We keep getting asked for a small internal grinder by shops that finish bushes, gears and pump parts in batches of a few hundred. They use old manual machines, and the size depends on who is standing there. I want a semi-automatic CNC machine: the operator loads and unloads, and it does the rest, including keeping its own wheel true, at 30 parts an hour. Bores run from 6 to 45 mm, up to 60 mm deep in the larger ones, straight or tapered up to 25 degrees off the axis, in parts up to 150 mm across. Roundness within 3 µm, size within 15 µm over a batch. Setters also want to move the stroke by hand.

It gets 2.3 m along a wall, controls included and doors shut. Customers' forklifts stop at 1.5 t, so it has to weigh less than that dry. On site there is 380 V three-phase with neutral behind a 20 A fuse, compressed air, chilled water, and coolant from the customer's own tank. The work must not be driven with its guard open, and an emergency stop must not let go of the part.

We'd build 20 a year and I want the works cost at about 45,000 euros. You know us: a small machine-tool builder with good fitters and grinding hands. There is little money for tooling that only this machine would use, and our biggest mill takes pieces up to 1.25 m long.

---

**What the bore asks for**

Small bores need small wheels, and small wheels need speed. A 16 mm wheel at 60,000 rpm runs at π × 0.016 × 1,000 = 50 m/s, which suits CBN. I take 100 N as the largest grinding force. Strength is easy at that load: the quill's 6 mm pin sees 100 N × 15 mm / 20.4 mm³ = 74 MPa, or about 220 MPa with a notch factor of 3 for its sharp shoulder, and hardened steel bears over 400 MPa in rotating bending. Stiffness and smooth motion decide the micrometres. Thirty parts an hour leaves 120 s for each part, loading and dressing included.

**The wheel strokes, the work feeds**

Two motions are needed: a stroke along the bore and a fine feed across it. Stacking both under the wheel would raise its axis from 197 mm over the ways to about 300 mm, since the feed slide and its base are 105 mm high. So the table at the right only strokes, and the workhead at the left sits on the cross slide. A 45 mm bore ground with a 16 mm wheel lies (45 − 16)/2 = 14.5 mm off centre. The slide travels 20 mm that way and 125 mm back.

Tapers could be cut by moving both axes together, but at 25 degrees the work must move 0.47 mm across for each millimetre of stroke, exactly in step, and so the table would need a servo too. Instead the workhead swivels 30 degrees on a 30 mm pin and is clamped by two M12 bolts. Setting it takes the setter a few minutes a batch.

**One pump for table, chuck and dresser**

A second servo and ball screw could drive the table. It only has to reverse between two dogs, though, and chuck and dresser want a strong, simple push as well. One 15 bar pump serves all three, which helps the cost. The 40 mm cylinder with its 20 mm rod pulls the table inward with 942 mm² × 1.5 MPa = 1,400 N. At 6 m/min it takes at most 7.5 l/min; the pump gives 8 cm³ × 1,400 rpm = 11 l/min. The valves, throttles and hand knobs for all three share one drilled steel manifold, so no hoses run between them.

The table runs on one vee and one flat, scraped by our fitters, with the cylinder midway between them and under the wheel's axis, so it doesn't twist the table. For setting, a knob opens both cylinder ends to the tank, and a push-in dial moves the table 60 mm a turn through a rack.

**A wheel at 60,000 rpm**

A belt on a 30 mm pulley would run at 94 m/s and pull sideways on the bearings. I build a frameless 4 kW motor into the spindle instead. Two hybrid 71905 bearings sit in front and two 7003 behind, preloaded by a spring: 8.6 N/mm × 20 mm, or about 170 N. Oil mist feeds them, and the site's chilled water runs round the stator. The shaft is thick and its bearing span short, to keep its bending resonance above running speed; I estimate 76,000 rpm, still to be tested.

**Micrometres on the cross slide**

A plain slide would stick and jump at steps of a micrometre. Crossed-roller guides, preloaded by three screws, carry this one. A 1 kW servo turns a ball screw of 5 mm lead through a bellows coupling, so 1 µm is 0.07 degrees of the screw.

**The diamond stays on the bed**

A diamond on the workhead would swivel with it and no longer match the wheel. It hangs on an arm from a post on the bed, touching the side of the wheel that grinds. After a pass the wheel's cutting surface lies at the diamond's tip, so its place is known. As the wheel wears, the operator advances the diamond by a graduated collar, 0.05 mm a tick; doing that automatically would take another drive. A rack piston swings the arm clear by 68 degrees; its 24 mm head gives 679 N × 13.5 mm = 9.2 N·m before friction. The diamond adjusts to wheels from 4 to 40 mm.

**A bed that fits our mill**

The bed is one ribbed iron box with 20 mm walls, 1,122 mm long as cast. It holds the oil tank, pump and valves. A welded frame would damp less. At full travel the table overhangs the end by 122 mm under a 132 mm hood, and the electrical cabinet is bolted below that, so both use the same floor length. The pendant stands on a post on the cabinet. The cabinet's shut door leaves 13 mm for its seal. A seal 15 mm high would be squeezed by only 2 mm, so I take one of 18 mm, which is squeezed by 5 mm.

**Guarding the chuck**

A cabin round the whole machine would cost more and slow loading. A folded guard surrounds the chuck, and two nested visor leaves close its opening. The inner leaf runs at 91 mm radius, which leaves a 182 mm swing. A plunger switch closes only when the visor is shut, and the work motor's contactor coils get their current through its contact.

**Making twenty a year**

- Bed, bridge, slide, table and workhead are cast from foam patterns, which avoids storing large wooden ones. They carry 4 mm of stock, are aged, then milled; the ways are scraped.
- Wheelhead and dresser castings are small enough for simple sand patterns, with 1 degree of draft.
- Most covers are laser-cut and folded from 1.5 mm sheet, with no dies of their own.
- Spindle parts are turned, hardened where they wear and ground where they fit.
- The pendant's four corners are sintered nylon.
- Motors, chuck, rotary cylinder, bearings, ball screw, guides, valves and most electrics are bought.

**Order of assembly**

Pump and valve block go into the bed first, then cylinder and hand gears. The table is scraped in and joined to the rod. Bridge, guides, screw and slide follow. Both spindles are built clean at the bench and fitted complete. Hoses inside the bed go in as the units they join are placed. Dresser, cabinet, pendant, wiring and most outer hoses come last, then a trial batch.

**Check against the brief**

- Bores of 6 to 45 mm: partly met, on paper. The fitted 16 mm wheel serves the larger ones; the smallest need slimmer quills, still to be made and tested, and a 5 mm wheel runs at only 16 m/s.
- Depth 60 mm: met; the fitted quill reaches 68 mm before it thickens to its collar.
- Taper 25 degrees: met, 30. At 25 the chuck's face draws back and the wheel stops about 20 mm short of it, so deep tapers must stand that far out in the soft jaws.
- Keeping its own wheel true: missed in part. The arm's swing and the dressing pass run by themselves, but the diamond is advanced by hand. A small geared motor must turn its screw, with the cross feed shifted to match; whether the arm's piston can still lift it has to be worked out.
- Parts 150 mm across: there is room, 182 mm inside the visor. The chuck is only 110 mm across, so the largest parts need a hub to grip or wider soft jaws.
- Roundness, size and 30 parts an hour: to be tested. At 100 N the quill bends about 0.03 mm, so the controller ends every bore with a spark-out, which counts in the 120 s.
- Moving the stroke by hand: the drive is there; the effort at the dial is to be tested.
- Length 2.3 m: met, about 2.01 m with pendant and workhead turned to their worst.
- Under 1.5 t dry: met on paper at 1,200 to 1,300 kg; to be weighed.
- 20 A fuse: the supply is planned for 16 A; to be measured.
- Site air, chilled water and coolant: each has its port on the bed's rear wall; the flows and pressures they need have to be worked out.
- Bed on our mill: met, 1,122 mm as cast against 1,250 mm.
- No drive with the guard open: missed in part. The circuit cuts the drive, but through a single switch, and the work coasts down unbraked. A locking switch with two channels must hold the visor shut until the work stands still; its place on the workhead, its wiring and how it senses standstill have to be worked out, and the wait counts in the 120 s.
- Emergency stop holds the part: the chuck valve has a detent and the rotary cylinder has check valves; to be tested.
- 45,000 euros: not costed; castings, bought parts and hours must be priced before release. The shared pump, foam patterns and folded guards serve it.

Weak spots, all still open:

- The visor switch's plunger has at most 2.5 mm of travel, the thickness of the ring; the locking switch replaces it.
- The guard stays open toward the wheel, with the jaws only 29 mm inside the visor's edge, so the risk assessment must cover that end. A steel guard must enclose the wheel and that end, during loading too, and hold a burst wheel; its thickness and its room round the swivelling head and the dresser have to be worked out.
- The wheel inverter may run too hot in the cabinet, despite its filter fan; to be tested. First the heat of both drives and the braking resistor has to be worked out against the fan's flow, and a larger fan fitted if it falls short.

**Hands near a turning chuck and wheel**

The visor's lock, the wheel's guard and the diamond's motor are not yet in the model that follows. All three hold up its release: two for the operator's hands, one for the self-truing wheel.

design.py (build123d, millimetres) builds the pieces and their assembly, and ends with product, the parts list, where each made piece names the folder of its shop programs. Its other words: bodies: what moves as one, the first standing still; joins: how the copies of a body hold; joints: a tree, each at 0 in the pose drawn; flexible: thin and springy; stops: copies that meet at the end of a range; loops: pins that close a linkage; couples: gears, screws, belts and cables; followers: pushed along until they touch; springs: their two ends; order: each copy with the way it comes from, and how far; show: about six seconds of the product at work; along: threaded on before the wire is fixed; pushed: stays until it is moved on; in_place: wound, tied or threaded where it sits; yearly: how many are made in a year; spec: the ratings, loads, sizes and flows of such a product; drives: what moves each axis; tools: tool points with their payload; unit: two parts of one bought reducer or screw; harnesses: wires and cables with their ends, holds and runs, cut to length; fills: oil, gas, sand, potting or vacuum in a vessel, not drawn. Part 1 of 11:

FILE: design.py
"""Each module has a frame on its own datum (CROSS, HEAD, TABLE and so on), in which its sizes are given."""
import math

from build123d import *


X, Y, Z = Vector(1, 0, 0), Vector(0, 1, 0), Vector(0, 0, 1)
ADD, CUT = Mode.ADD, Mode.SUBTRACT
STANDING = (Align.CENTER, Align.CENTER, Align.MIN)
PITCH = {3: 0.5, 4: 0.7, 5: 0.8, 6: 1, 8: 1.25, 10: 1.5, 12: 1.75, 16: 2}
CLEARANCE = {3: 3.4, 4: 4.5, 5: 5.5, 6: 6.6, 8: 9, 10: 11, 12: 13.5}
COUNTERBORE = {3: 6.5, 4: 8, 5: 10, 6: 11, 8: 15, 10: 18, 12: 20}
CAP_HEAD = {3: (5.5, 2.5), 4: (7, 3), 5: (8.5, 4), 6: (10, 5), 8: (13, 6), 10: (16, 8), 12: (18, 10)}  # across, key
BUTTON_HEAD = {3: (5.7, 1.65, 2), 4: (7.6, 2.2, 2.5), 5: (9.5, 2.75, 3), 6: (10.5, 3.3, 4)}  # across, high, key
HEXAGON = {6: (10, 4, 5.2), 8: (13, 5.3, 6.8), 10: (16, 6.4, 8.4), 12: (18, 7.5, 10.8)}  # flats, head, nut
WASHER = {6: (6.4, 11, 0.7), 8: (9, 28, 3), 12: (13, 24, 2.5)}  # bore, outside, thick: DIN 6798, DIN 440 and ISO 7089
CAP, BUTTON, HEX, SET = "ISO4762", "ISO7380", "ISO4017", "ISO4026"
G18, G14, G38, G12, G1 = (9.73, 0.907), (13.16, 1.337), (16.66, 1.337), (20.96, 1.814), (33.25, 2.309)  # pipe threads: across, pitch
M6 = (6, PITCH[6])  # of the oil tubes' fittings
SENSOR_THREAD, BACKLASH = (12, 1), 0.12
RING_GROOVE, RING_GROOVE_W = 6, 2.8  # O-rings of 2 lie so far inside their bores
RING_LEAD_IN, RING_MOUTH = 30, 2  # they enter over a cone of this angle, whose mouth is so much wider than the bore
SHEET = 1.5  # covers and guards
CORNER_RELIEF, CORNER_GAP = 1.5, 0.3  # where two folds of a cover meet
SHEET_BREAK, CASTING_BREAK = 0.2, 0.5  # edges that a hand meets: of sheet, broken at the bench; of castings, milled or cast on
STOCK, DRAFT = 4, 1  # on the castings' machined faces; of the sand castings
GREY, CREAM, BLACK, BLACKENED = "#cdd0d2 paint", "#cbcbbc paint", "#17191a paint", "blackened steel"


def facing(at, way, across=None):
    """A place whose z points along way, and whose x points along across."""
    way = Vector(way)
    return Plane(at, x_dir=across or (Y * way.X if abs(way.X) > 0.99 else X), z_dir=way).location


def grid(xs, ys, zs):
    """Every point with one of these x, y and z."""
    xs, ys, zs = [v if isinstance(v, (tuple, list, range)) else [v] for v in (xs, ys, zs)]
    return [(x, y, z) for x in xs for y in ys for z in zs]


def both(half, middle=0):
    return (middle - half, middle + half)


def polar(radius, angle, centre=(0, 0)):
    return (centre[0] + radius * math.cos(math.radians(angle)), centre[1] + radius * math.sin(math.radians(angle)))


def bolt_circle(x, d, n, start=0):
    """Points round the x axis."""
    return [(x, *polar(d / 2, start + k * 360 / n)) for k in range(n)]


def along_x(*xs):
    """Places for rings on the x axis."""
    return [facing((x, 0, 0), X) for x in xs]


def seen(frame, point):
    """A module's point in the machine's frame."""
    return tuple((frame * Pos(*point)).position)


class Screws:
    """Like screws of one joint: places under their heads, the way the heads look, and the grip down to the tapped face."""

    def __init__(self, kind, d, length, way, grip, places):
        self.kind, self.d, self.length, self.way, self.grip, self.places = kind, d, length, way, grip, places
        self.standard = f"{kind} M{d}x{length}"

    def seats(self, frame=Location(), down=0):
        return [frame * facing(at, self.way) * Pos(0, 0, -down) for at in self.places]

    def clear(self, frame=Location(), sunk=0):
        """Drills the clearance holes, with counterbores if the heads are sunk."""
        r, wide = CLEARANCE[self.d] / 2, COUNTERBORE[self.d] / 2
        top = [(0, r), (0, wide), (sunk, wide), (sunk, 0)] if sunk else [(0, r), (0, 0)]
        sink([(-self.grip, 0), (-self.grip, r), *top], self.seats(frame))

    def tap(self, frame=Location(), through=0):
        add(self.tapped(frame, through), mode=CUT)

    def tapped(self, frame, through=0):
        """The tapped holes, through a wall, or blind: two pitches past the tip, and drilled two more."""
        r, pitch = self.d / 2, PITCH[self.d]
        deep = through or math.ceil(self.length - self.grip + 2 * pitch)
        core = [(-deep, 0)] if through else [(-deep, r - pitch / 2), (-deep - 2 * pitch, r - pitch / 2), (-deep - 2 * pitch, 0)]
        return holes([(0, 0), (0, r), (-deep, r), *core], self.seats(frame, self.grip))

    def piece(self):
        return make_screw(self.kind, self.d, self.length)

    def copies(self, *frames):
        return copies(self.piece(), [seat for frame in frames for seat in self.seats(frame)])


# ---- Main sizes and axes
BED_L, BED_D, BED_H, BED_WALL = 1110, 560, 935, 20
AXIS_Y, AXIS_Z = 250, 1132  # work and wheel axis
SEAT_Z, SEAT_END = 900, 335  # the bridge's seat on the bed
TABLE_TRAVEL, CROSS_TRAVEL, SWIVEL, DRESSER_LIFT, DRAW_STROKE = (-145, 105), (-20, 125), 30, 68, 10  # the piston bottoms with the wheel 2 from the chuck's face
OIL_BAR = 15
BED = Location()
CROSS = Pos(160, 0, SEAT_Z)  # middle of the bridge's sole, at the bed's front
HEAD = Pos(0, AXIS_Y, AXIS_Z)  # work axis, over the bed's left end
TABLE = Pos(520, AXIS_Y, BED_H)  # the table's left end, on the ways
WHEEL = Pos(712, AXIS_Y, AXIS_Z)  # wheel axis, at the front of the spindle's shell
CYLINDER = Pos(600, AXIS_Y, 895)  # axis, at the blind end of the tube
DRESSER = Pos(608, 420, 1110)  # pivot, in the middle of the post
CABINET = Pos(1123, -137, 0)  # its front left corner on the floor

# ---- Bed
FLOOR_Z, DECK_Z, ROOF_Z = (105, 123), (340, 356), 845  # tank floor, pump deck and top of the rooms
RIB_X, RIB_WINDOW_Y = (550, 566), (36, 430)
DRIP_Z, BAFFLE_X = (304, 320), (264, 276)  # the valve room's floor drains over the oil's level into the tank
TOE_X, TOE_Z, TOE_DEEP = both(300, BED_L / 2), (30, 250), 40
ANCHOR_X, ANCHOR_Y, ANCHOR_W, ANCHOR_Z, ANCHOR_DEEP = both(420, BED_L / 2), 36, 168, (30, 103), 75
LIFT_HOLES, LIFT_D = [(56, 555), (1028, 153)], 56  # x, z of the passages for lifting bars
PAN_X, PAN_Z = (355, 535), 865  # coolant pan
TROUGH_X, TROUGH_HALF = 548, 58
WAY_OFFSET, VEE_HALF, FLAT_HALF = 90, 22, 25  # vee in front, flat behind
VEE_Y, FLAT_Y = both(WAY_OFFSET, AXIS_Y)
VEE = [(VEE_Y + side * half, BED_H - down) for side in (-1, 1) for half, down in [(VEE_HALF, 0), (3, VEE_HALF - 3), (3, VEE_HALF + 2)][::-side]]
CEILING_Z, FLANK_FEED = BED_H - 40, 10  # under the ways; oil reaches each flank of the vee so far from its middle
WAY_FEEDS = [facing((820, y, CEILING_Z), -Z) for y in (*both(FLANK_FEED, VEE_Y), FLAT_Y)]
FEED_D, FEED_SPOT = 7, (8, BED_H - 17)  # on a flank, the oil hole starts on a spot face: across, floor
RIM_X, RIM_Y, RIM_Z = (565, 730), 408, 958  # pad for dresser and lamp
END_PAD = 8  # seat of the hood
WAYS_X, DRIP_RIM_X = (PAN_X[1], BED_L + END_PAD), (474, 760)
TROUGH = ((TROUGH_X, WAYS_X[1] + 20), both(TROUGH_HALF, AXIS_Y), (PAN_Z, BED_H + STOCK))
WAY_LEAD_IN = (6, 2)  # the ways' left ends slope so long and so deep, and lead the wiper on
TROUGH_LID, TROUGH_LID_SIZE = Pos(WAYS_X[0], AXIS_Y, BED_H - 8), (105, 127, 10)  # reaches under the table when that is out, and sheds into the pan
TROUGH_LID_SEAT = ((WAYS_X[0] - 15, WAYS_X[0] + TROUGH_LID_SIZE[0] + 10), both(TROUGH_LID_SIZE[1] / 2 + 0.5, AXIS_Y), (TROUGH_LID.position.Z, BED_H + STOCK))
TROUGH_LID_SCREWS = Screws(BUTTON, 5, 10, Z, SHEET, grid(7, both(50), SHEET))
BED_PADS = {  # what is milled off the casting, by the way each face looks
    "+Z": [((0, SEAT_END), (0, BED_D), (SEAT_Z, SEAT_Z + STOCK)), ((WAYS_X[0], WAYS_X[1] + STOCK), (18, 404), (BED_H, BED_H + STOCK)),
           ((DRIP_RIM_X[1] + 5, WAYS_X[1] + STOCK), (0, 80), (BED_H, BED_H + STOCK)), ((RIM_X[0], BED_L), (RIM_Y, BED_D), (RIM_Z, RIM_Z + STOCK)),
           ((965, WAYS_X[1] + STOCK), (404, 432), (BED_H, BED_H + STOCK))],
    "-Z": [((0, BED_L), (0, BED_D), (-STOCK, 0))],
    "+X": [((WAYS_X[1], WAYS_X[1] + STOCK), (8, 452), (ROOF_Z, BED_H))]}
LOUVRE = facing((0, BED_D / 2, 536), -X)
LOUVRE_SIZE, LOUVRE_FORM, LOUVRE_PLACES = (410, 416), (104, 18, 7), grid(both(92), range(-106, 126, 33), 0)
FINGER_HOLE, FINGER_D, LOUVRE_CORNER = (4, 124, 0), 36, 8
LOUVRE_SCREWS = Screws(BUTTON, 6, 12, Z, SHEET, grid(both(187), both(192), SHEET))
PANEL = facing((719, 0, 738), -Y)
PANEL_SIZE = (460, 330, 4)
PANEL_SCREWS = Screws(CAP, 6, 16, Z, PANEL_SIZE[2], grid((-218, 0, 218), both(151), PANEL_SIZE[2]))
DIAL_PLATE = Pos(-14, 49, PANEL_SIZE[2])  # on the panel
DIAL_PLATE_SIZE = (236, 177, 2)
DIAL_PLATE_SCREWS = Screws(BUTTON, 5, 6, Z, DIAL_PLATE_SIZE[2], grid(both(110), both(80), DIAL_PLATE_SIZE[2]))
KNOBS = [(704, 820), (714, 765), (769, 765)]  # x, z: run or hand, grinding speed, dressing speed
TIP_RELIEFS = [seen(PANEL * DIAL_PLATE, (u, v, -PANEL_SIZE[2])) for u, v, _ in DIAL_PLATE_SCREWS.places if v > 0]  # in the bed, behind the upper screws
REAR = facing((830, BED_D, 540), Y)
REAR_SIZE = (440, 440, 2)
REAR_SCREWS = Screws(BUTTON, 6, 12, Z, REAR_SIZE[2], grid((-205, 0, 205), both(205), REAR_SIZE[2]))
TEARDROP_R, TEARDROP_EYE = 42, 39
TEARDROPS = [facing((x, y, z), way, across) for y, way, across in ((0, -Y, X), (BED_D, Y, -X)) for x, z in LIFT_HOLES]
TEARDROP_SCREW = Screws(CAP, 6, 12, Z, 3, [(0, TEARDROP_EYE, 3)])
NAME_PLATE, NAME_PLATE_SIZE = facing((75, 0, 723), -Y), (128, 80, 1)
NOTICE_PLATE, NOTICE_PLATE_SIZE = facing((204, 0, 712), -Y), (128, 102, 1)
OIL_PLATE, OIL_PLATE_SIZE = facing((0, 499, 791), -X), (58, 26, 1)
RIVET_D, RIVET_L, RIVET_EDGE = 2.5, 6, 5
OIL_PLATE_RIVETS = grid(both(OIL_PLATE_SIZE[0] / 2 - RIVET_EDGE), 0, OIL_PLATE_SIZE[2])
NAME_RIVETS, NOTICE_RIVETS = [grid(both(wide / 2 - RIVET_EDGE), both(high / 2 - RIVET_EDGE), thick) for wide, high, thick in (NAME_PLATE_SIZE, NOTICE_PLATE_SIZE)]
RIVETS = [sign * Pos(*at) for sign, places in ((NAME_PLATE, NAME_RIVETS), (NOTICE_PLATE, NOTICE_RIVETS), (OIL_PLATE, OIL_PLATE_RIVETS)) for at in places]
LEDGE_CAP, LEDGE_CAP_SIZE, LEDGE_HOLE = Pos(882, 42, BED_H), (46, 8), 16  # it closes a hole
GAUGE = facing((98, 0, 307), -Y)
GAUGE_SIZE, GAUGE_SEAT, GAUGE_GASKET_T = (46, 80, 4), (48, 82, 2.5), 3  # the gauge squeezes its gasket into a milled seat
GAUGE_SCREWS = Screws(BUTTON, 4, 16, Z, GAUGE_SIZE[2] + GAUGE_SEAT[2], grid(both(15), both(17), GAUGE_SIZE[2]) + grid(0, both(34), GAUGE_SIZE[2]))
GAUGE_WINDOW, GAUGE_RECESS = (44, 10), (both(GAUGE_SEAT[0] / 2, GAUGE.position.X), (0, GAUGE_SEAT[2]), both(GAUGE_SEAT[1] / 2, GAUGE.position.Z))
GAUGE_PORTS = grid(0, both(16), 0)
WAY_OILER = facing((159, 0, 597), -Y)
OIL_BLOCK, OIL_BLOCK_SIZE = WAY_OILER * Pos(0, 0, -BED_WALL), ((-18, 92), both(15), (-56, 0))  # behind the wall, on the valve's thread
OIL_GALLERY_Z, METER_BORE = -27, 0.5  # each outlet gives one shot whenever the dresser lifts
OIL_SEAL_D, OIL_SEAL_Z, OIL_SEAL_MOUTH = 14, -19.5, (15.3, -15)  # an O-ring on the valve seals the block's chamber from the thread
OIL_OUTLETS = [facing((x, OIL_BLOCK_SIZE[1][1], OIL_GALLERY_Z), Y) for x in range(22, 77, 18)]  # cross feed, vee front, vee rear, flat
OIL_INLET, OIL_PLUG = facing((0, 0, OIL_BLOCK_SIZE[2][0]), -Z), facing((OIL_BLOCK_SIZE[0][1], 0, OIL_GALLERY_Z), X)
ELBOWS = [facing((0, y, 802), -X) for y in (243, 318)]  # oil to the chuck's cylinder
ELBOW_OUT, FERRULE_TOP = 25, 70
TANK_DRAIN, PAN_DRAIN, FILLER_PORT = facing((300, BED_D, 136), Y), facing((445, BED_D, 883), Y), facing((130, BED_D, 320), Y, -X)
FILLER = facing((0, 55, 42), Y)  # on its elbow, outside the rear wall
LEVEL_SWITCH, LEVEL_SOCKET, LOW_OIL_Z = Pos(60, 390, DECK_Z[1]), 28, 292  # its float stops the pump while the return outlet is still under oil
TROUGH_DRAIN = facing((1060, AXIS_Y, ROOF_Z), -Z)
SLOP_OUTLETS = [facing((x, BED_D, z), Y) for x, z in ((180, 812), (1068, 730), (1068, 695))]  # bridge, trough and gear pocket drain outside, never into the tank
SLOP_CANS, SLOP_CAN_SIZE = [facing((x, BED_D, z), Y, -X) for x, z in ((180, 760), (1093, 665))], (80, 160, 80)  # they hang under the outlets
SLOP_CAN_SCREW = Screws(BUTTON, 6, 12, Z, 2, [(0, 12, 2)])
CABLE_WAY, CABLE_WAY_D = (BED_L, 470, 420), 70  # into the cabinet
CABLE_SEAL_HOLES = ((-15, 25), (15, 23))  # place along y and size, for the signals and for the motors
CABLE_SEAL_T, CABLE_SEAL_SQUEEZE = 10, 1.5  # the collar squeezes its rim

# ---- Pump set, behind the louvred cover
GASKET_T, GASKET_SQUEEZE, PUMP_PLATE_LAP = 5, 1, 28
PUMP_PLATE, PUMP_PLATE_SIZE = Pos(320, BED_D / 2, DECK_Z[1] + GASKET_T - GASKET_SQUEEZE), (440, 316, 10)
PUMP_PLATE_SCREWS = Screws(CAP, 8, 30, Z, PUMP_PLATE_SIZE[2] + GASKET_T - GASKET_SQUEEZE, grid(both(206), both(144), PUMP_PLATE_SIZE[2]))
PUMP_MOTOR_SIZE = {"axis": 80, "body": 156, "long": 237, "face": 120, "spigot": 80, "circle": 100, "feet": (125, 100, 50), "box": (82, 124), "shaft": (19, 40, 6)}  # IEC 80 B34
PUMP_MOTOR = Pos(15, -35, PUMP_PLATE_SIZE[2] + PUMP_MOTOR_SIZE["axis"]) * Rot(0, 0, 180)  # on the plate
PUMP_SET = PUMP_PLATE * PUMP_MOTOR
PUMP_MOTOR_BOLTS = Screws(HEX, 8, 20, Z, 10, grid((50, 150), both(62.5), 10 - PUMP_MOTOR_SIZE["axis"]))
BELL_L, PUMP_SPIGOT, PUMP_SHAFT = 88, 82.55, (15.88, 32, 4)  # SAE A
BELL_SCREWS = Screws(CAP, 6, 25, -X, 14, bolt_circle(-14, PUMP_MOTOR_SIZE["circle"], 4, 45))
PUMP_SCREWS = Screws(CAP, 10, 30, -X, 14, grid(-BELL_L - 14, both(53.2), 0))
PUMP_PORTS = [facing((-BELL_L - 55, side * 42, -16), Y * side) for side in (-1, 1)]  # suction, pressure
STRAINER, FILTER = Pos(60, 100, PUMP_PLATE_SIZE[2]), Pos(-110, 92, PUMP_PLATE_SIZE[2])
STRAINER_OUTLET = facing((28, 0, PUMP_MOTOR_SIZE["axis"] + PUMP_PORTS[0].position.Z), X)
CHECK_VALVE_L = 48
PUMP_THREADS, SUCTION_D = (G12, G38), 15  # the oil is drawn at 1.05 m/s
PUMP_FITTINGS = [PUMP_PORTS[0], PUMP_PORTS[1] * Pos(0, 0, CHECK_VALVE_L)]
LEAK_RETURN = Pos(-25, 118, PUMP_PLATE_SIZE[2])  # from the rotary cylinder
FILTER_SCREWS = Screws(CAP, 6, 16, Z, 8, grid(both(45), 0, 8))
STRAINER_SCREWS = Screws(CAP, 6, 16, Z, 8, grid(both(32), 0, 8))

# ---- Valve block, behind the front panel
VALVES = Pos(745, BED_WALL, 735)  # middle of the manifold's front face
MANIFOLD = (210, 80, 220)
WINDOW_HALF, CARRIER_X, CARRIER_Z, CARRIER_T = 135, both(165, VALVES.position.X), both(110, VALVES.position.Z), 10
CARRIER_SCREWS = Screws(CAP, 8, 20, -Y, CARRIER_T, grid(both(150), -CARRIER_T, both(85)))
CARRIER_RECESS = ((CARRIER_X[0] - 2, CARRIER_X[1] + 2), (0, BED_WALL), (CARRIER_Z[0] - 2, CARRIER_Z[1] + 2))
MANIFOLD_SCREWS = Screws(CAP, 8, 20, -Y, CARRIER_T, grid(both(92), -CARRIER_T, both(95)))
SPOOLS = [facing((x - VALVES.position.X, 0, z - VALVES.position.Z), -Y) for x, z in KNOBS]
SPOOL_D, SPOOL_L, SPOOL_STEM, SPOOL_RING = 20, 40, 12, (16, 2)
THROTTLE_GROOVE = (-28, 9.5, 1.6, 135)  # a vee: its height, the radius of its root, and how far and which way that lies off centre
KNOB_SEAT = BED_WALL + PANEL_SIZE[2] + DIAL_PLATE_SIZE[2] + 1  # from the manifold's face
KNOB_PLACES = [VALVES * seat * Pos(0, 0, KNOB_SEAT) for seat in SPOOLS]
KNOB_SCREW = Screws(SET, 5, 10, -Y, -2, [(0, -15, 8)])
NG6_BOLTS = [(-20.25, 15.5), (20.25, 16.25), (20.25, -16.25), (-20.25, -15.5)]  # ISO 4401 size 03
NG6_PORTS = {"P": (1.25, -10.4), "A": (-7.55, 0), "T": (1.25, 10.4), "B": (9.95, 0)}
VALVE_SEATS = [facing((0, MANIFOLD[1], z), Y, -X) for z in (76, 24, -28, -80)]  # table, speed, chuck, dresser
SANDWICH_H = 40  # the chuck's valve stands on a reducing valve and a pressure switch, the dresser's on a throttle
VALVE_PLACES = [seat * Pos(0, 0, plates * SANDWICH_H) for seat, plates in zip(VALVE_SEATS, (0, 0, 2, 1))]
VALVE_SCREWS, THROTTLE_SCREWS, REDUCER_SCREWS = [Screws(CAP, 5, grip + 8, Z, grip, [(x, y, grip) for x, y in NG6_BOLTS]) for grip in (42, 42 + SANDWICH_H, 42 + 2 * SANDWICH_H)]
CHUCK_SWITCH, CHUCK_SWITCH_SOCKET = VALVE_SEATS[2] * Pos(0, 0, SANDWICH_H), facing((-90, 26, SANDWICH_H / 2), Y)
COIL_OUTLETS = [facing((side * 27, 0, 68), X * -side) for side in (-1, 1)]  # the glands of the coils' plugs
MANIFOLD_PORTS = [facing((side * MANIFOLD[0] / 2, 62, seat.position.Z - 2), X * side) for seat in VALVE_SEATS[:1] + VALVE_SEATS[2:] for side in (1, -1)]  # A and B
MANIFOLD_FEEDS = [facing((-MANIFOLD[0] / 2, y, z), -X) for y, z in ((38, -68), (50, -2))]  # pressure, tank
RELIEF_SEAT = (30, 6)  # sunk, so that the tank gallery meets the cavity above its sealing bore
RELIEF, RELIEF_CAVITY, RELIEF_REACH, RELIEF_THREAD = facing((MANIFOLD[0] / 2 - RELIEF_SEAT[1], 41, -48), X), 31, 102, (19.05, 1.588)  # 3/4-16 UNF
GAUGE_TAP = facing((-NG6_PORTS["P"][0], 38, -MANIFOLD[2] / 2), -Z, Y)  # on the pressure gallery
WAY_OIL_TAP = facing((-70, MANIFOLD_PORTS[-1].position.Y, -MANIFOLD[2] / 2), -Z)  # on the dresser's lifting line, which is charged and vented once a part
PRESSURE_GAUGE = facing((20, 0, 36), X)  # on its elbow; it looks at the rear cover
LEFT, RIGHT, FRONT, BACK, UNDER, OVER = *both(MANIFOLD[0] / 2), 0, MANIFOLD[1], *both(MANIFOLD[2] / 2)  # the manifold's faces
PORT_Z = {name: [seat.position.Z + NG6_PORTS[name][1] for seat in VALVE_SEATS] for name in "PT"}
DRILLINGS = [  # plugged mouth, way in, depth, bore
    ((85, 47, UNDER), Z, 197, 8),  # tank gallery
    *[((RIGHT, 50, z), -X, 108, 5) for z in PORT_Z["T"][1:]],  # three valves to the tank
    ((LEFT, 50, PORT_Z["T"][0]), X, 159, 5), ((-70, 50, OVER), -Z, 99, 5), ((LEFT, 50, PORT_Z["P"][1]), X, 104, 5),  # the table's exhaust to the speed valve
    ((LEFT, 28, 24), X, 96, 4), ((-85, 28, OVER), -Z, 114, 4), ((-85, FRONT, -2), Y, 50, 4),  # grinding throttle
    ((52, 28, OVER), -Z, 87, 4), ((RIGHT, 28, 24), -X, 98, 4),  # dressing throttle: always open, and the only way out while the speed valve rests
    ((RIGHT, 50, 24), -X, 99, 5),  # rapid: the speed valve's A, and the dressing throttle, to the tank
    ((52, FRONT, 85), Y, 50, 4), ((RIGHT, 20, 84), -X, 57, 4), ((85, FRONT, 84), Y, 47, 4),  # rapid lever
    ((-47, BACK, 71), -Y, 54, 4), ((-47, 28, OVER), -Z, 41, 4), ((-47, BACK, 100), -Y, 53, 4), ((LEFT, 62, 100), X, 137, 4), ((30, 62, OVER), -Z, 36, 4),  # run knob: both ends of the cylinder
    ((LEFT, 28, 86), X, 57, 4)]  # and the tank, which takes and gives the rod's oil
PLUG_THREADS, PLUG_L, PLUG_DEEP = ((8, 1), (10, 1)), 8, 9.5  # taper plugs DIN 906, and the depth of their threads
DRILL_PLUGS = [[facing(at, -way) for at, way, _, d in DRILLINGS if (d > 5) == large] for large in (False, True)]
LEVER = Pos(812, 40, BED_H)  # rapid lever, on the bed's front ledge
LEVER_STEM, LEVER_SWING, LEVER_ANGLE, LEVER_BASE_H, LEVER_HUB_H, LEVER_REACH = 14, 45, -12, 14, 26, 84
LEVER_DOWN = BED_H - VALVES.position.Z - MANIFOLD[2] / 2  # to the manifold's top
LEVER_BASE_SCREWS = Screws(CAP, 5, 16, Z, 8, [(*polar(22, angle), 8) for angle in (60, 180, 300)])
LEVER_PIN = Pos(*polar(11, 90), LEVER_BASE_H - 6)  # runs in an arc groove of the base
LEVER_ROD = Rot(0, 0, LEVER_ANGLE) * facing((0, 0, LEVER_BASE_H + 10), X)
LEVER_THREADS = ((7.5, 19), (LEVER_REACH + 12, LEVER_REACH - 1))  # M8, into the hub and the ball
# A spring above the manifold shuts the lever's bypass as soon as the hand lets go: 0.6 N m at rest
ANCHOR_THREAD, ANCHOR_NECK = Screws(SET, 4, 8, Z, 0, [(0, 0, 0)]), 15
LEVER_SPRING_WIRE, LEVER_SPRING_D, LEVER_SPRING_COILS, LEVER_SPRING_FREE, LEVER_SPRING_L = 1.2, 10, 30, 52, 80
LEVER_CRANK = Rot(0, 0, LEVER_SWING / 2) * facing((0, LEVER_STEM / 2, ANCHOR_NECK - LEVER_DOWN), Y)
LEVER_SPRING = facing(seen(LEVER * LEVER_CRANK, (0, 0, ANCHOR_NECK)), -X)
SPRING_ANCHORS = [LEVER * LEVER_CRANK, Pos(LEVER_SPRING.position - X * LEVER_SPRING_L - Z * ANCHOR_NECK)]

# ---- Table
TABLE_L, TABLE_HALF, TABLE_Z = 615, 155, (3, 57)
OIL_FILM = 0.05
TABLE_SIDE = [(0, TABLE_Z[0]), (TABLE_L, TABLE_Z[0]), (TABLE_L, TABLE_Z[1] - 2), (TABLE_L - 2, TABLE_Z[1]), (160, TABLE_Z[1]), (150, TABLE_Z[1] - 9), (0, TABLE_Z[1] - 9)]
TABLE_VEE = [(side * (VEE_HALF - OIL_FILM + z) - WAY_OFFSET, z) for side, z in ((-1, TABLE_Z[0]), (-1, -17), (1, -17), (1, TABLE_Z[0]))]
TABLE_CORES = [(xs, both(56), (-30, 28)) for xs in ((20, 170), (200, 400), (440, 560))]
OIL_GROOVE_X = (185, 485)  # they stay on the ways, and over the feeds, from end to end of the travel
OIL_GROOVES = [(OIL_GROOVE_X, both(2.5, WAY_OFFSET), (0, 1.5)), *[(both(2.5, x), both(FLAT_HALF - 6, WAY_OFFSET), (0, 1.5)) for x in range(OIL_GROOVE_X[0], OIL_GROOVE_X[1] + 1, 100)],
               *[(OIL_GROOVE_X, both(2.5, y), (-17, -9)) for y in both(FLANK_FEED, -WAY_OFFSET)]]
T_SLOT_Z, T_SLOT = 32, (10, 10, 16, 18)  # T-slot 10: throat, lip, head room, floor
DOG_DEEP, DOG_LAND, SENSOR_GAP = 28, 33, 1.5  # only a dog's raised land comes within reach of the switch plate's sensors
DOGS, DOG_SIZE = [Pos(x, -TABLE_HALF, T_SLOT_Z) for x in (237, 301)], (both(24.5), (-16, 58))  # along and up, from the screw
END_DOG, END_DOG_SIZE, END_DOG_TRACK = Pos(420, -TABLE_HALF, T_SLOT_Z), (both(17.5), (-11, 40)), 18  # its land lies above this height: the upper track
# The dress dog rides on an arm, behind which the cover leaf passes; it lies on the lower track, behind the switch plate
DOG_ARM, DOG_ARM_SIZE, DOG_ARM_FOOT = Pos(452, -TABLE_HALF, T_SLOT_Z), ((-12, 127), (-19, -5), (-16, 8)), 12
DOG_PITCH, DOG_TONGUE, DRESS_PASS = 20, 3, 40
DRESS_SEATS = [Pos(x, DOG_ARM_SIZE[1][0], sum(DOG_ARM_SIZE[2]) / 2) for x in range(55, 116, DOG_PITCH)]  # for quills of all lengths
DOG_GROOVE = ((DOG_ARM_FOOT + 6, DOG_ARM_SIZE[0][1] + 10), (DOG_ARM_SIZE[1][0], DOG_ARM_SIZE[1][0] + DOG_TONGUE), both(T_SLOT[0] / 2, sum(DOG_ARM_SIZE[2]) / 2))
DRESS_DOG, DRESS_DOG_SCREW = DOG_ARM * DRESS_SEATS[1], Screws(CAP, 6, 20, -Y, 7 + DOG_TONGUE, [(0, -7, 0)])
ALL_DOGS, DOG_SCREW = [*DOGS, END_DOG, DOG_ARM], Screws(CAP, 8, 35, -Y, 19, [(0, -19, 0)])
STROKE_ENDS = (-137.5, -67.5)  # as the dogs are set, the table reverses here; pushed together they give a stroke of 85
STROKE_SEATS = [Pos(seen(TABLE * dog, (edge + at, 0, 0))[0], AXIS_Y - TABLE_HALF - DOG_DEEP / 2, BED_H)
                for dog, edge, at in zip(DOGS, DOG_SIZE[0], STROKE_ENDS)]  # the stroke dogs shuttle between two sensors in the bed's ledge
STROKE_SWITCHES, STROKE_NOSE = [seat * facing((0, 0, 4), -Z) for seat in STROKE_SEATS], T_SLOT_Z + DOG_SIZE[1][0] - SENSOR_GAP - 4
TABLE_COVER, TABLE_COVER_SIZE = Pos(TABLE_L, 0, TABLE_Z[1]), (171, 300, 26)  # it is folded down over the table's end
TABLE_COVER_SCREWS = [Screws(BUTTON, 5, 12, way, SHEET, grid(x, both(112), z)) for way, x, z in ((Z, -158, SHEET), (X, SHEET, -16))]
APRON_L = 22  # stays 33 from the bridge when the table is right in
APRON_SCREWS = Screws(BUTTON, 5, 12, -X, SHEET, grid(-SHEET, (-110, 0, 110), 39))
WIPER_T = 4  # a wiper at each end
WIPER_SCREWS = [Screws(BUTTON, 5, 12, way, WIPER_T, grid(x, (*both(16, -WAY_OFFSET), *both(16, WAY_OFFSET)), 14)) for x, way in ((-WIPER_T, -X), (TABLE_L + WIPER_T, X))]
SWITCH_PLATE = Pos(1003, 47, BED_H)
SWITCH_PLATE_SCREWS = Screws(CAP, 6, 16, Z, 3, grid(both(48), -20, 3))
SWITCHES = [facing((x, -3, z), -Y) for x, z in ((-36, 61), (28, 61), (-4, 24))]  # wheel clear of the dresser, table out; wheel at the diamond
SWITCH_NOSE, SWITCH_TAIL = 16.5, 28
HOOD = Pos(BED_L + END_PAD, 230, BED_H)
HOOD_L, HOOD_HALF, HOOD_Z, HOOD_FLANGE = 132, 225, (-7, 66.5), 24
HOOD_SCREWS = Screws(BUTTON, 6, 12, X, SHEET, grid(SHEET, both(203), (-20, -50)))
TROUGH_Y = AXIS_Y - HOOD.position.Y
TROUGH_SCREWS = Screws(BUTTON, 6, 12, X, SHEET, grid(SHEET, both(80, TROUGH_Y), (-38, -62)))
# A telescopic leaf straddles the table, and overlaps table and hood by 10 or more at any stroke; a screw's head in each of the table's sides draws it out and pushes it home
LEAF_RAIL_H = 9
LEAF_L, LEAF_HALF, LEAF_Z, LEAF_FOOT, LEAF_LAP = 150, TABLE_HALF + 1, (LEAF_RAIL_H / 2 - 1, 61), 11, 12
LEAF = Pos(HOOD.position.X + HOOD_L - SHEET - LEAF_L, AXIS_Y, BED_H)
TABLE_END = TABLE.position.X + TABLE_L - LEAF.position.X  # from the leaf's edge
LEAF_DRIVERS = [Screws(CAP, 3, 8, Y * side, 0, [(TABLE_L - LEAF_LAP / 2, side * TABLE_HALF, 48)]) for side in (-1, 1)]
LEAF_SLOT_X, LEAF_SLOT_W = (LEAF_LAP / 2, TABLE_END + TABLE_TRAVEL[1] - LEAF_LAP / 2 + 0.5), 6.5  # too narrow for a finger
LEAF_DRAWN, LEAF_PUSHED = (TABLE_END - LEAF_LAP / 2 - x for x in LEAF_SLOT_X)  # the leaf's place against the table's, with the heads at either end of the slots
LEAF_TRAVEL = (TABLE_TRAVEL[0] + LEAF_DRAWN - 0.5, 0)
LEAF_RAILS = [LEAF * Pos(0, side * (LEAF_HALF + 3.5), LEAF_RAIL_H / 2) * Rot(90 - 90 * side, 0, 0) for side in (-1, 1)]
LEAF_RAIL_SIZE, LEAF_GROOVE = ((LEAF_TRAVEL[0] - 6, LEAF_L - 1), (0, 20), both(LEAF_RAIL_H / 2)), (2, 7.8)
LEAF_RAIL_SCREWS = Screws(BUTTON, 5, 16, Z, LEAF_RAIL_H, grid((-110, 8), both(LEAF_HALF + 17.5), LEAF_RAIL_H))
LEAF_WIPERS = [LEAF * Pos(4, 0, LEAF_Z[1]), HOOD * Pos(4, TROUGH_Y, HOOD_Z[1] - SHEET)]  # felt, under the edges of leaf and hood

# ---- Table cylinder, 40/20 x 250
BORE_D, ROD_D, PISTON_L, SPIGOT_L = 40, 20, 30, 10
TUBE_L = TABLE_TRAVEL[1] - TABLE_TRAVEL[0] + PISTON_L + 2 * SPIGOT_L
PISTON_X = SPIGOT_L - TABLE_TRAVEL[0]
CAP_L, CAP_HALF = 40, (48, 30)
CYLINDER_PORTS = grid((-12, TUBE_L + 12), 0, -CAP_HALF[1])
CYLINDER_FITTINGS = [CYLINDER * facing(at, -Z) for at in CYLINDER_PORTS]
TIE_RODS, TIE_ROD_L = grid(0, both(21), both(21)), TUBE_L + 2 * (CAP_L + 8)
BLIND_CAP_SCREWS = Screws(CAP, 8, 65, Z, 51, grid(-CAP_L / 2, both(38), 21))
ROD_CAP_SCREWS = Screws(CAP, 8, 65, Z, 51, grid(TUBE_L + CAP_L / 2, both(38), 21))
ROD_SEALS, LIP_SEAL = (TUBE_L + 18.5, TUBE_L + CAP_L - 6.5), (ROD_D - 0.6, ROD_D + 8.2, 5)  # each in its own groove; their sizes before they are snapped in
SEAL_LIP = 0.7  # keeps a seal in its groove
PORT_GROMMET = (15, 31, 10)  # seals the trough's floor round a fitting
CUSHION_D, CUSHION_L, CUSHION_PLAY = ROD_D + 8, 5, 0.12  # the piston's nose throttles the last of the inward stroke
VENT_D, VENT_Z, PORT_BUSH_X = 6, 10.5, (1 - SPIGOT_L, 8, 17)  # both ports draw from the top, by a riser and by a bush's flat, so that each full stroke drives the air out
ROD_BRACKET, BRACKET_T = Pos(590, 0, TABLE_Z[0]), 20
ROD_END = TABLE.position.X + ROD_BRACKET.position.X - BRACKET_T / 2 - CYLINDER.position.X
ROD_THREADS = ((2, PISTON_L - 4), (ROD_END - PISTON_X + BRACKET_T + 14, ROD_END - PISTON_X + BRACKET_T - 4))  # M12, each from the rod's end
BRACKET_SCREWS = Screws(CAP, 8, 55, Z, 40, grid(0, both(20), 40))

# ---- Hand drive: dial, pinion, idler and rack
MODULE, PINION_TEETH, IDLER_TEETH = 1, 19, 54  # 60 of travel a turn
PINION_R, IDLER_R = MODULE * PINION_TEETH / 2, MODULE * IDLER_TEETH / 2
RACK_X, RACK_Y, RACK_LINE = (330.5, 613.5), (-138, -122), -11  # 90 whole teeth: each end lies in the floor of a gap
GEAR_Y = tuple(AXIS_Y + y for y in RACK_Y)
DIAL = facing((996, 0, 864), -Y)
MESH_ANGLE = 180 - math.degrees(math.asin((BED_H + RACK_LINE - IDLER_R - DIAL.position.Z) / (PINION_R + IDLER_R)))
IDLER = DIAL * Pos(*polar(PINION_R + IDLER_R, MESH_ANGLE))
IDLER_PHASE, IDLER_PIN = MESH_ANGLE + 180 + 180 / IDLER_TEETH, (10, 130)
DIAL_SLEEVE_D, DIAL_SHAFT_D, DIAL_FLANGE, DIAL_D, DIAL_Z = 36, 16, (92, 19), 72, (24.2, 58)
# The dial rides on the housing's spigot, and a spring keeps it off the pinion's tang: it drives only while it is pushed in
DIAL_PUSH, DIAL_SPIGOT, DIAL_FLOOR, DIAL_SLOT = 5, (32, 43), 49, (21, 6)
DIAL_SPRING_Z, DIAL_SPRING_WIRE, DIAL_SPRING_D, DIAL_SPRING_COILS, DIAL_SPRING_FREE = (33, DIAL_FLOOR), 1.2, 22, 3, 28
DIAL_SCREWS = Screws(CAP, 5, 25, Z, 14, [(*polar(29, angle), 14) for angle in (60, 180, 300)])
DIAL_SET_SCREW = Screws(SET, 6, 16, -Y, -1, [(0, -30, 33)])  # set with thread locker; its tip runs in the spigot's groove, whose walls are the stops
DIAL_GROOVE = (DIAL_SET_SCREW.places[0][2] - DIAL_SET_SCREW.d / 2 - DIAL_PUSH, DIAL_SET_SCREW.places[0][2] + DIAL_SET_SCREW.d / 2)
DIAL_HANDLE = Pos(*polar(29, -65), DIAL_Z[1])
DIAL_TICKS = (30, 31.2, 4)  # one for each 2 mm of travel: count, radius, length
DIAL_DISH = (14, 20, 6)  # radii of its floor, and its depth; the sides slope by 30 degrees
RACK_GAP_X = RACK_X[0] + (IDLER.position.X - TABLE.position.X + IDLER_R * math.radians(90 - IDLER_PHASE) - RACK_X[0]) % (math.pi * MODULE)  # the first gap
RACK_GAPS = int((RACK_X[1] - RACK_GAP_X) / (math.pi * MODULE)) + 1
RACK_GROOVE = ((TABLE.position.X + RACK_X[0] + TABLE_TRAVEL[0] - 12, WAYS_X[1] + 20), (GEAR_Y[0] - 2, GEAR_Y[1] + 2), (BED_H - 16, BED_H))
GEAR_POCKET = ((IDLER.position.X - 40, DIAL.position.X + 26), (GEAR_Y[0] - 0.3, GEAR_Y[1] + 0.3), (DIAL.position.Z - 18, BED_H))
POCKET_DRAIN = facing((IDLER.position.X, sum(GEAR_Y) / 2, GEAR_POCKET[2][0] - 16), -Z)
RACK_SCREWS = Screws(CAP, 5, 50, Z, 43, grid((RACK_X[0] + 20, sum(RACK_X) / 2, RACK_X[1] - 20), sum(RACK_Y) / 2, TABLE_Z[0] + 43))

# ---- Cross feed
BRIDGE_HALF, BRIDGE_Y, BRIDGE_H, BRIDGE_FLOOR = 160, (-45, 575), 70, 12
CHANNEL_Y, GUIDE_X, GUIDE_Z, GUIDE = (-20, 557), 122, 62, (22, 22, 300)  # roller guides: half width, height, length
BRIDGE_SCREWS = Screws(CAP, 12, 30, Z, BRIDGE_FLOOR, grid(both(82), (40, 295, 530), BRIDGE_FLOOR))
SLIDE_L, SLIDE_Z, SLIDE_LIP = 440, (74, 105), BRIDGE_H + 0.5
RAILS_FRONT = 155  # the moving rails begin behind the lid
MOVING_RAILS = [Pos(side * GUIDE_X, RAILS_FRONT + GUIDE[2] / 2, GUIDE_Z) * Rot(0, 0, 90 - 90 * side) for side in (-1, 1)]
FIXED_RAILS = [Pos(0, sum(CROSS_TRAVEL) / 2, 0) * place for place in MOVING_RAILS]
RAIL_HOLES = range(-100, 101, 100)
FIXED_RAIL_SCREWS = Screws(CAP, 6, 25, Z, 15, grid(12, RAIL_HOLES, 4))
MOVING_RAIL_SCREWS = Screws(CAP, 8, 35, Z, 23, grid(-12, RAIL_HOLES, GUIDE[1] / 2 + 23))
PRELOAD_SCREWS = Screws(SET, 6, 16, X, 0, grid(BRIDGE_HALF - GUIDE_X, RAIL_HOLES, 0))
ACCESS_PLUGS = Screws(SET, 8, 6, Z, -0.5, [(GUIDE_X + x, AXIS_Y + y, SLIDE_Z[1] - 0.5) for x, y, _ in FIXED_RAIL_SCREWS.places])  # a key locks the preloaded rail through their holes
BRIDGE_LID_END = RAILS_FRONT + CROSS_TRAVEL[0] - 2  # the lid covers the channel in front of the moving rails, and stays under the slide's wiper
SLIDE_WIPER = (2 * (GUIDE_X + GUIDE[0] + 2), 6, 2.6)  # felt, under the slide's front edge
LEAD, FEED_AXIS = 5, Pos(0, 0, BRIDGE_FLOOR + 28)  # ball screw 20 x 5 on BK15 and BF15
THREAD_Y, NUT_Y = (178, 458), (225, 265)
JOURNAL = (36, 49, 69)  # the ends of the seats for bearings, lock nut and coupling, from the ball thread
SUPPORT_SCREWS = [Screws(CAP, 6, 45, Z, 35, grid(both(27), ys, 7)) for ys in (THREAD_Y[0] - 12, (THREAD_Y[1] + 8, THREAD_Y[1] + 23))]
BALL_NUT_SCREWS = Screws(CAP, 6, 20, -Y, 10, [(u, NUT_Y[0] - 10, w) for u, w in [polar(23.5, angle) for angle in (0, 45, 135, 180, 225, 315)]])
NUT_HOUSING_HALF = 42
NUT_HOUSING_SCREWS = Screws(CAP, 8, 35, Z, 22, grid(both(32), both(11, sum(NUT_Y) / 2), SLIDE_Z[0] + 22))
SERVO_FLANGE_SIZE = (170, 114, 15)
SERVO = FEED_AXIS * facing((0, BRIDGE_Y[1] + SERVO_FLANGE_SIZE[2], 0), -Y)
SERVO_FLANGE_SCREWS = Screws(CAP, 8, 30, -Z, SERVO_FLANGE_SIZE[2], grid(both(71), (-12, 16), 0))
SERVO_SCREWS = Screws(CAP, 8, 20, -Z, 10, [(*polar(57.5, 45 + 90 * k), -10) for k in range(4)])
LIMITS = [Pos(-NUT_HOUSING_HALF - SWITCH_NOSE + 1.5, y, BRIDGE_FLOOR) for y in (NUT_Y[0] + CROSS_TRAVEL[0] + 4, NUT_Y[1] + CROSS_TRAVEL[1] - 4)]
LIMIT_SWITCH = facing((-3, 0, 23), -X)
LIMIT_SCREWS = Screws(CAP, 5, 12, Z, 3, grid(-16, both(17), 3))
BRIDGE_LID_SCREWS = Screws(BUTTON, 5, 10, Z, SHEET, grid(both(80), -33, SHEET))
FRONT_COVER, FRONT_COVER_HALF, FRONT_COVER_D, FRONT_COVER_Z = Pos(8, BRIDGE_Y[0], 0), 164, 41, (-13.5, 71)
TRAY_X, TRAY_Y, TRAY_H = (-88, 47), (-70, -6), 18
TRAY_SPACER_T = -FRONT_COVER_Z[0] - SHEET
TRAY_SCREWS = Screws(CAP, 6, 40, -Z, 11 + SHEET + TRAY_SPACER_T, grid((TRAY_X[0] + 20, TRAY_X[1] - 20), -32, FRONT_COVER_Z[0] - 11))
DISTRIBUTOR, DISTRIBUTOR_SIZE = Pos(0, 132, BRIDGE_FLOOR), (70, 26, 16)  # on the channel's floor, fed from below
DISTRIBUTOR_PORTS = [facing((-DISTRIBUTOR_SIZE[0] / 2, -4, 8), -X), facing((DISTRIBUTOR_SIZE[0] / 2, -4, 8), X), facing((-20, -DISTRIBUTOR_SIZE[1] / 2, 8), -Y),
                     facing((0, 0, 0), -Z)]  # left guide, right guide, ball nut, inlet
RAIL_OILERS = [facing((12, side * GUIDE[2] / 2, -2), Y * side) for side in (-1, 1)]
GUIDE_OILERS = [CROSS * rail * oiler for rail, oiler in zip(FIXED_RAILS, RAIL_OILERS[::-1])]  # those in the rails' front ends
NUT_OILER, TUBE_ELBOW = Rot(0, -22.5, 0) * facing((29, NUT_Y[0] - 5, 0), X, -Y), (14, 16)  # the elbow's reach and height
BRIDGE_DRAIN, BRIDGE_GLAND = facing((-55, 75, 0), -Z), facing((-101, BRIDGE_Y[1], 32), Y)
SLOP_DRAINS = [CROSS * BRIDGE_DRAIN, TROUGH_DRAIN, POCKET_DRAIN]
BRIDGE_SADDLES = [facing((-104, y, BRIDGE_FLOOR - 1), Z, Y) for y in (290, 470)]  # of the limit sensors' leads
END_STOPS = ((NUT_Y[0] + CROSS_TRAVEL[0], -1), (NUT_Y[1] + CROSS_TRAVEL[1], 1))  # where the nut housing meets them, and on which side
RAIL_Y = both(GUIDE[2] / 2, FIXED_RAILS[0].position.Y)
RAIL_SEATS = [(sorted((side * (GUIDE_X - 12), side * (GUIDE_X + GUIDE[0]))), (RAIL_Y[0] - 24, RAIL_Y[1] + 14), (GUIDE_Z - GUIDE[1] / 2, BRIDGE_H)) for side in (-1, 1)]
RAIL_RELIEFS = [(xs, (ys[1] - 21, ys[1]), (zs[0] - 1, zs[0])) for xs, ys, zs in RAIL_SEATS]  # the grinding wheel runs out into them
STOP_PADS = [((32, 56), sorted((y, y - way * STOCK)), (BRIDGE_FLOOR + 2, 44)) for y, way in END_STOPS]
FLOOR_PADS = [(xs, ys, (BRIDGE_FLOOR, BRIDGE_FLOOR + STOCK)) for xs, ys in (
    (both(37), (117, 178)), (both(37), (458, 495)), ((-84, -55), (182, 413)), *[(both(11, x), both(11, y)) for x, y, _ in BRIDGE_SCREWS.places])]
BRIDGE_EYES = grid(both(BRIDGE_HALF - 19), 545, BRIDGE_H) + [(0, -32, BRIDGE_H)]
DISTRIBUTOR_SCREWS = Screws(CAP, 5, 25, Z, DISTRIBUTOR_SIZE[2], grid(both(22), 6, DISTRIBUTOR_SIZE[2]))
SLIDE_APRON, SLIDE_APRON_L = Pos(0, SLIDE_L, SLIDE_Z[1] - 2), 158
SLIDE_APRON_SCREWS = Screws(BUTTON, 5, 10, Y, SHEET, grid(both(85), SHEET, -15))
PIVOT, PIVOT_D = (70, AXIS_Y), 30  # of the workhead's swivel
CLAMP_R, CLAMP_ANGLES = 107, (-80, 100)
CLAMPS = [polar(CLAMP_R, angle, PIVOT) for angle in CLAMP_ANGLES]
SWIVEL_BOLTS = Screws(HEX, 12, 60, -Z, 44, [(*at, SLIDE_Z[0] + 9) for at in CLAMPS])
KEEPERS, KEEPER_SIZE = [Pos(59.5, AXIS_Y, SLIDE_Z[0]) * Rot(0, 0, angle) for angle in (0, 180)], (both(39.5), (-117, -74), (-SHEET, 0))  # they floor the bolts' slots
KEEPER_SCREWS = Screws(BUTTON, 5, 10, -Z, SHEET, grid(both(25), -82, -SHEET))
SCALE_R, HEAD_HALF = 224, 130
SCALE_ZERO = 180 + math.degrees(math.asin(HEAD_HALF / SCALE_R))  # where the workhead's front crosses the swivel scale
INDICATOR, INDICATOR_Z, INDICATOR_CRADLE = Pos(-58, 94, SLIDE_Z[1]), 45, 56
INDICATOR_SCREWS = Screws(CAP, 6, 30, Z, 20, grid(both(25), 9.5, 20))
THUMB_SCREW = facing((-4, -4, 12), -X)

# ---- Workhead
HEAD_X, HEAD_WALL, LID_T = (-3, 313), BED_WALL, 12
HEAD_Z = (SEAT_Z + SLIDE_Z[1] - AXIS_Z, 130)
ON_SLIDE = HEAD.inverse() * CROSS
NUT_SEATS = [seen(ON_SLIDE, (x, y, z + SWIVEL_BOLTS.grip)) for x, y, z in SWIVEL_BOLTS.places]
NUT_POCKET = (76, 44, 43)

LID_SCREWS = Screws(CAP, 6, 16, Z, 5, grid((HEAD_X[0] + 13, HEAD_X[1] - 13), both(HEAD_HALF - 13), HEAD_Z[1] + 5))
HEAD_PLATE, HEAD_PLATE_SIZE = facing((sum(HEAD_X) / 2, -HEAD_HALF, 10), -Y), (128, 78, 2)
CHUCK_BUTTON = HEAD * HEAD_PLATE * Pos(0, 0, HEAD_PLATE_SIZE[2])
HEAD_PLATE_SCREWS = Screws(BUTTON, 4, 8, Z, 2, grid(both(57), both(33), 2))
INDEX_PLATE, INDEX_SIZE, INDEX_LINE = facing((HEAD_X[0] + 19, -HEAD_HALF, HEAD_Z[0] + 8.5), -Y), (32, 16, 2), (both(0.3, 14), (-8, 4))
GREASERS = [facing((x, -HEAD_HALF, 0), -Y) for x in both(126, sum(HEAD_X) / 2)]
WORK_BEARING, WORK_BEARINGS_X = (50, 80, 16), (8, 287, 303)  # 7010
SLEEVE_D, SLEEVE_FLANGE = 102, (130, 323)
SPINDLE_BORE, NOSE_X, TAIL_X = 26, (337, 347), -84
TAIL_PILOT_D, TAIL_END = 36, -96  # the cylinder adapter is centred on this pilot, and seats on its end
WORK_SEAT_D, WORK_PILOT_D = WORK_BEARING[0] + 0.008, 39.98  # seats k5
FRONT_CAP_SCREWS = Screws(CAP, 6, 30, X, 15, bolt_circle(SLEEVE_FLANGE[1] + 5, 116, 4, 45))
REAR_CAP_SCREWS = Screws(CAP, 4, 12, -X, 4, bolt_circle(HEAD_X[0] - 4, 90, 4, 45))
CAP_GAP = 0.3  # under its flange, so that a cap nips the outer rings
CHUCK_D, CHUCK_X, CHUCK_RECESS = 110, (362, 424), (85, 4)  # 4 inch power chuck
JAW_ANGLES, WEDGE_ANGLE, WEDGE_X, WEDGE_R = (90, 210, 330), 15, (376, 402), 17
CHUCK_SCREWS = Screws(CAP, 10, 60, X, 45, bolt_circle(CHUCK_X[0] + CHUCK_RECESS[1] + 45, 70.6, 3, 30))
CHUCK_PLATE_SCREWS = Screws(CAP, 6, 20, X, 11, bolt_circle(NOSE_X[1] + 11, 68, 3, 90))
ADAPTER_X = -100
DRAW_THREADS = ((-110, -92), (WEDGE_X[0] + 18, WEDGE_X[0]))  # M16, each from the bar's end to its shoulder
ADAPTER_SCREWS = Screws(HEX, 8, 25, X, 12, bolt_circle(ADAPTER_X + 12, 94, 4, 45))
ADAPTER_LOCK = Screws(SET, 6, 10, Z, 0, [(TAIL_X + 10, 0, 30)])
ROTARY_PORTS = [facing((x, 42, 0), Y) for x in (-205, -240)]
DRAIN_STUB, DRAIN_ELBOW = facing((-222, 0, -77), -Z, Y), (26, 13)  # the rotary cylinder's leak oil port, and its elbow's reach and height
DRAIN_MOUTH = DRAIN_STUB * facing((DRAIN_ELBOW[0], 0, DRAIN_ELBOW[1]), X)
WORK_MOTOR_SIZE = {"axis": 90, "body": 175, "long": 280, "face": 100, "feet": (140, 125, 54), "box": (140, 135), "shaft": (24, 50, 8)}  # IEC 90L
WORK_MOTOR = Pos(-12, 223.3, 28)  # 225 from the spindle, for a belt of 700
SHELF_Z = (WORK_MOTOR.position.Z - WORK_MOTOR_SIZE["axis"] - 16, WORK_MOTOR.position.Z - WORK_MOTOR_SIZE["axis"])
WORK_MOTOR_BOLTS = Screws(HEX, 8, 35, -Z, 26, grid((54, 179), both(70), -WORK_MOTOR_SIZE["axis"] - 16))
MOTOR_SLOTS, MOTOR_SLOT = [seen(WORK_MOTOR, at) for at in WORK_MOTOR_BOLTS.places], (9, 21)  # to tighten the belt
SHELF_X, SHELF_END = (MOTOR_SLOTS[0][0] - 22, MOTOR_SLOTS[-1][0] + 22), MOTOR_SLOTS[-1][1] + 24
HEAD_GLAND, HEAD_SADDLE = facing((93, HEAD_HALF, -89), Y), facing((104, 290, SHELF_Z[0]), -Z, Y)  # of the chuck button's cable
VISOR_GLAND = Pos(22, 0, 0) * HEAD_GLAND  # of the visor switch's cable
BELT_PITCH, PULLEY_W, PULLEYS_X, MOTOR_TEETH, SPINDLE_TEETH = 5, 25, (-39, -64), (28, 36), (70, 63)
SPINDLE_HUB, MOTOR_HUB, KEY_L, KEYWAY_FLOOR = (40, 12), WORK_MOTOR_SIZE["shaft"][::2], 45, 15  # the pulleys' bores and keys
MOTOR_PULLEYS = [Pos(x, WORK_MOTOR.position.Y, WORK_MOTOR.position.Z) for x in PULLEYS_X]
WORK_THREADS = {(40, 1.5): (TAIL_X, PULLEYS_X[1] + 3), (50, 1.5): (-7, WORK_BEARINGS_X[0] + 2)}  # cylinder adapter and bearing nut
BELT_COVER_X, BELT_COVER_WALL = (-83, -6), 5
BELT_OUTLINE = [(-HEAD_HALF, -118, 7), (281, -118, 40), (281, 64, 30), (165, 127, 40), (-HEAD_HALF, 127, 7)]
BELT_COVER_SCREWS = Screws(CAP, 6, 30, -X, 18, grid(HEAD_X[0] - 18, both(78), (-98, 78)))
COVER_SADDLE = facing((BELT_COVER_X[0], 228, -98), -X, Y)  # of the drain hose
BOX_L, BOX_HALF, BOX_Z, BOX_FLANGE = 338, 95, (-120, 98), 20  # cover of the rotary cylinder
BOX, BOX_SEAM = Pos(BELT_COVER_X[0], 0, 0), 68  # the rear wall is folded up from the floor, and welded on at this height
BOX_SCREWS = Screws(BUTTON, 5, 8, -X, SHEET, grid(-SHEET, (-80, 0, 80), BOX_Z[1] + 11) + grid(-SHEET, both(BOX_HALF + 11), (-68, 39)))
STAY_SCREWS = Screws(BUTTON, 6, 12, -X, 3, grid(-3, both(14), -92))
GUARD_X, GUARD_CUT, GUARD_PLATE_T = (HEAD_X[1] + 3, 506), 22, 3
GUARD_SECTION = [(10, 116), (10, 103), (58, 103), (100, 62), (100, -62), (60, -104), (2, -104), (2, -122), (-28, -122), (-28, -106)]
GUARD_CUT_FROM = -38  # above this angle its end is cut back, and clears the dresser's arm at any swivel
GUARD_SCREWS = Screws(BUTTON, 6, 12, X, GUARD_PLATE_T, grid(GUARD_X[0], both(112), both(88)))
VISOR_R, INNER_VISOR_R, VISOR_ARC, VISOR_X = 93.5, 91, (-60, 106), (318, 478)
# Turned forward, the visor takes an inner leaf along by two tabs, and the two shut the guard's whole opening; their rings' lobes meet a screw's head at both ends
VISOR_SWING, INNER_VISOR_SWING, VISOR_RING_R, VISOR_LOBE_R, VISOR_RING_T, VISOR_TAB = 220, 141, 87, 98.5, 2.5, 4
VISOR_STOP_R, VISOR_HEEL, VISOR_TAB_PLAY = 94, VISOR_ARC[0] - VISOR_TAB, 0.5
VISOR_STOP_ARC = 2 * math.degrees(math.asin(CAP_HEAD[8][0] / 2 / VISOR_STOP_R))
VISOR_STOP = Screws(CAP, 8, 20, X, GUARD_PLATE_T, [(GUARD_X[0], *polar(VISOR_STOP_R, VISOR_HEEL - VISOR_STOP_ARC / 2))])
VISOR_SWITCH_R, VISOR_SWITCH_ANGLE, VISOR_PLUNGER_D = 82, 45, 6  # the ring holds the switch open, until the visor is shut and the plunger drops into a hole
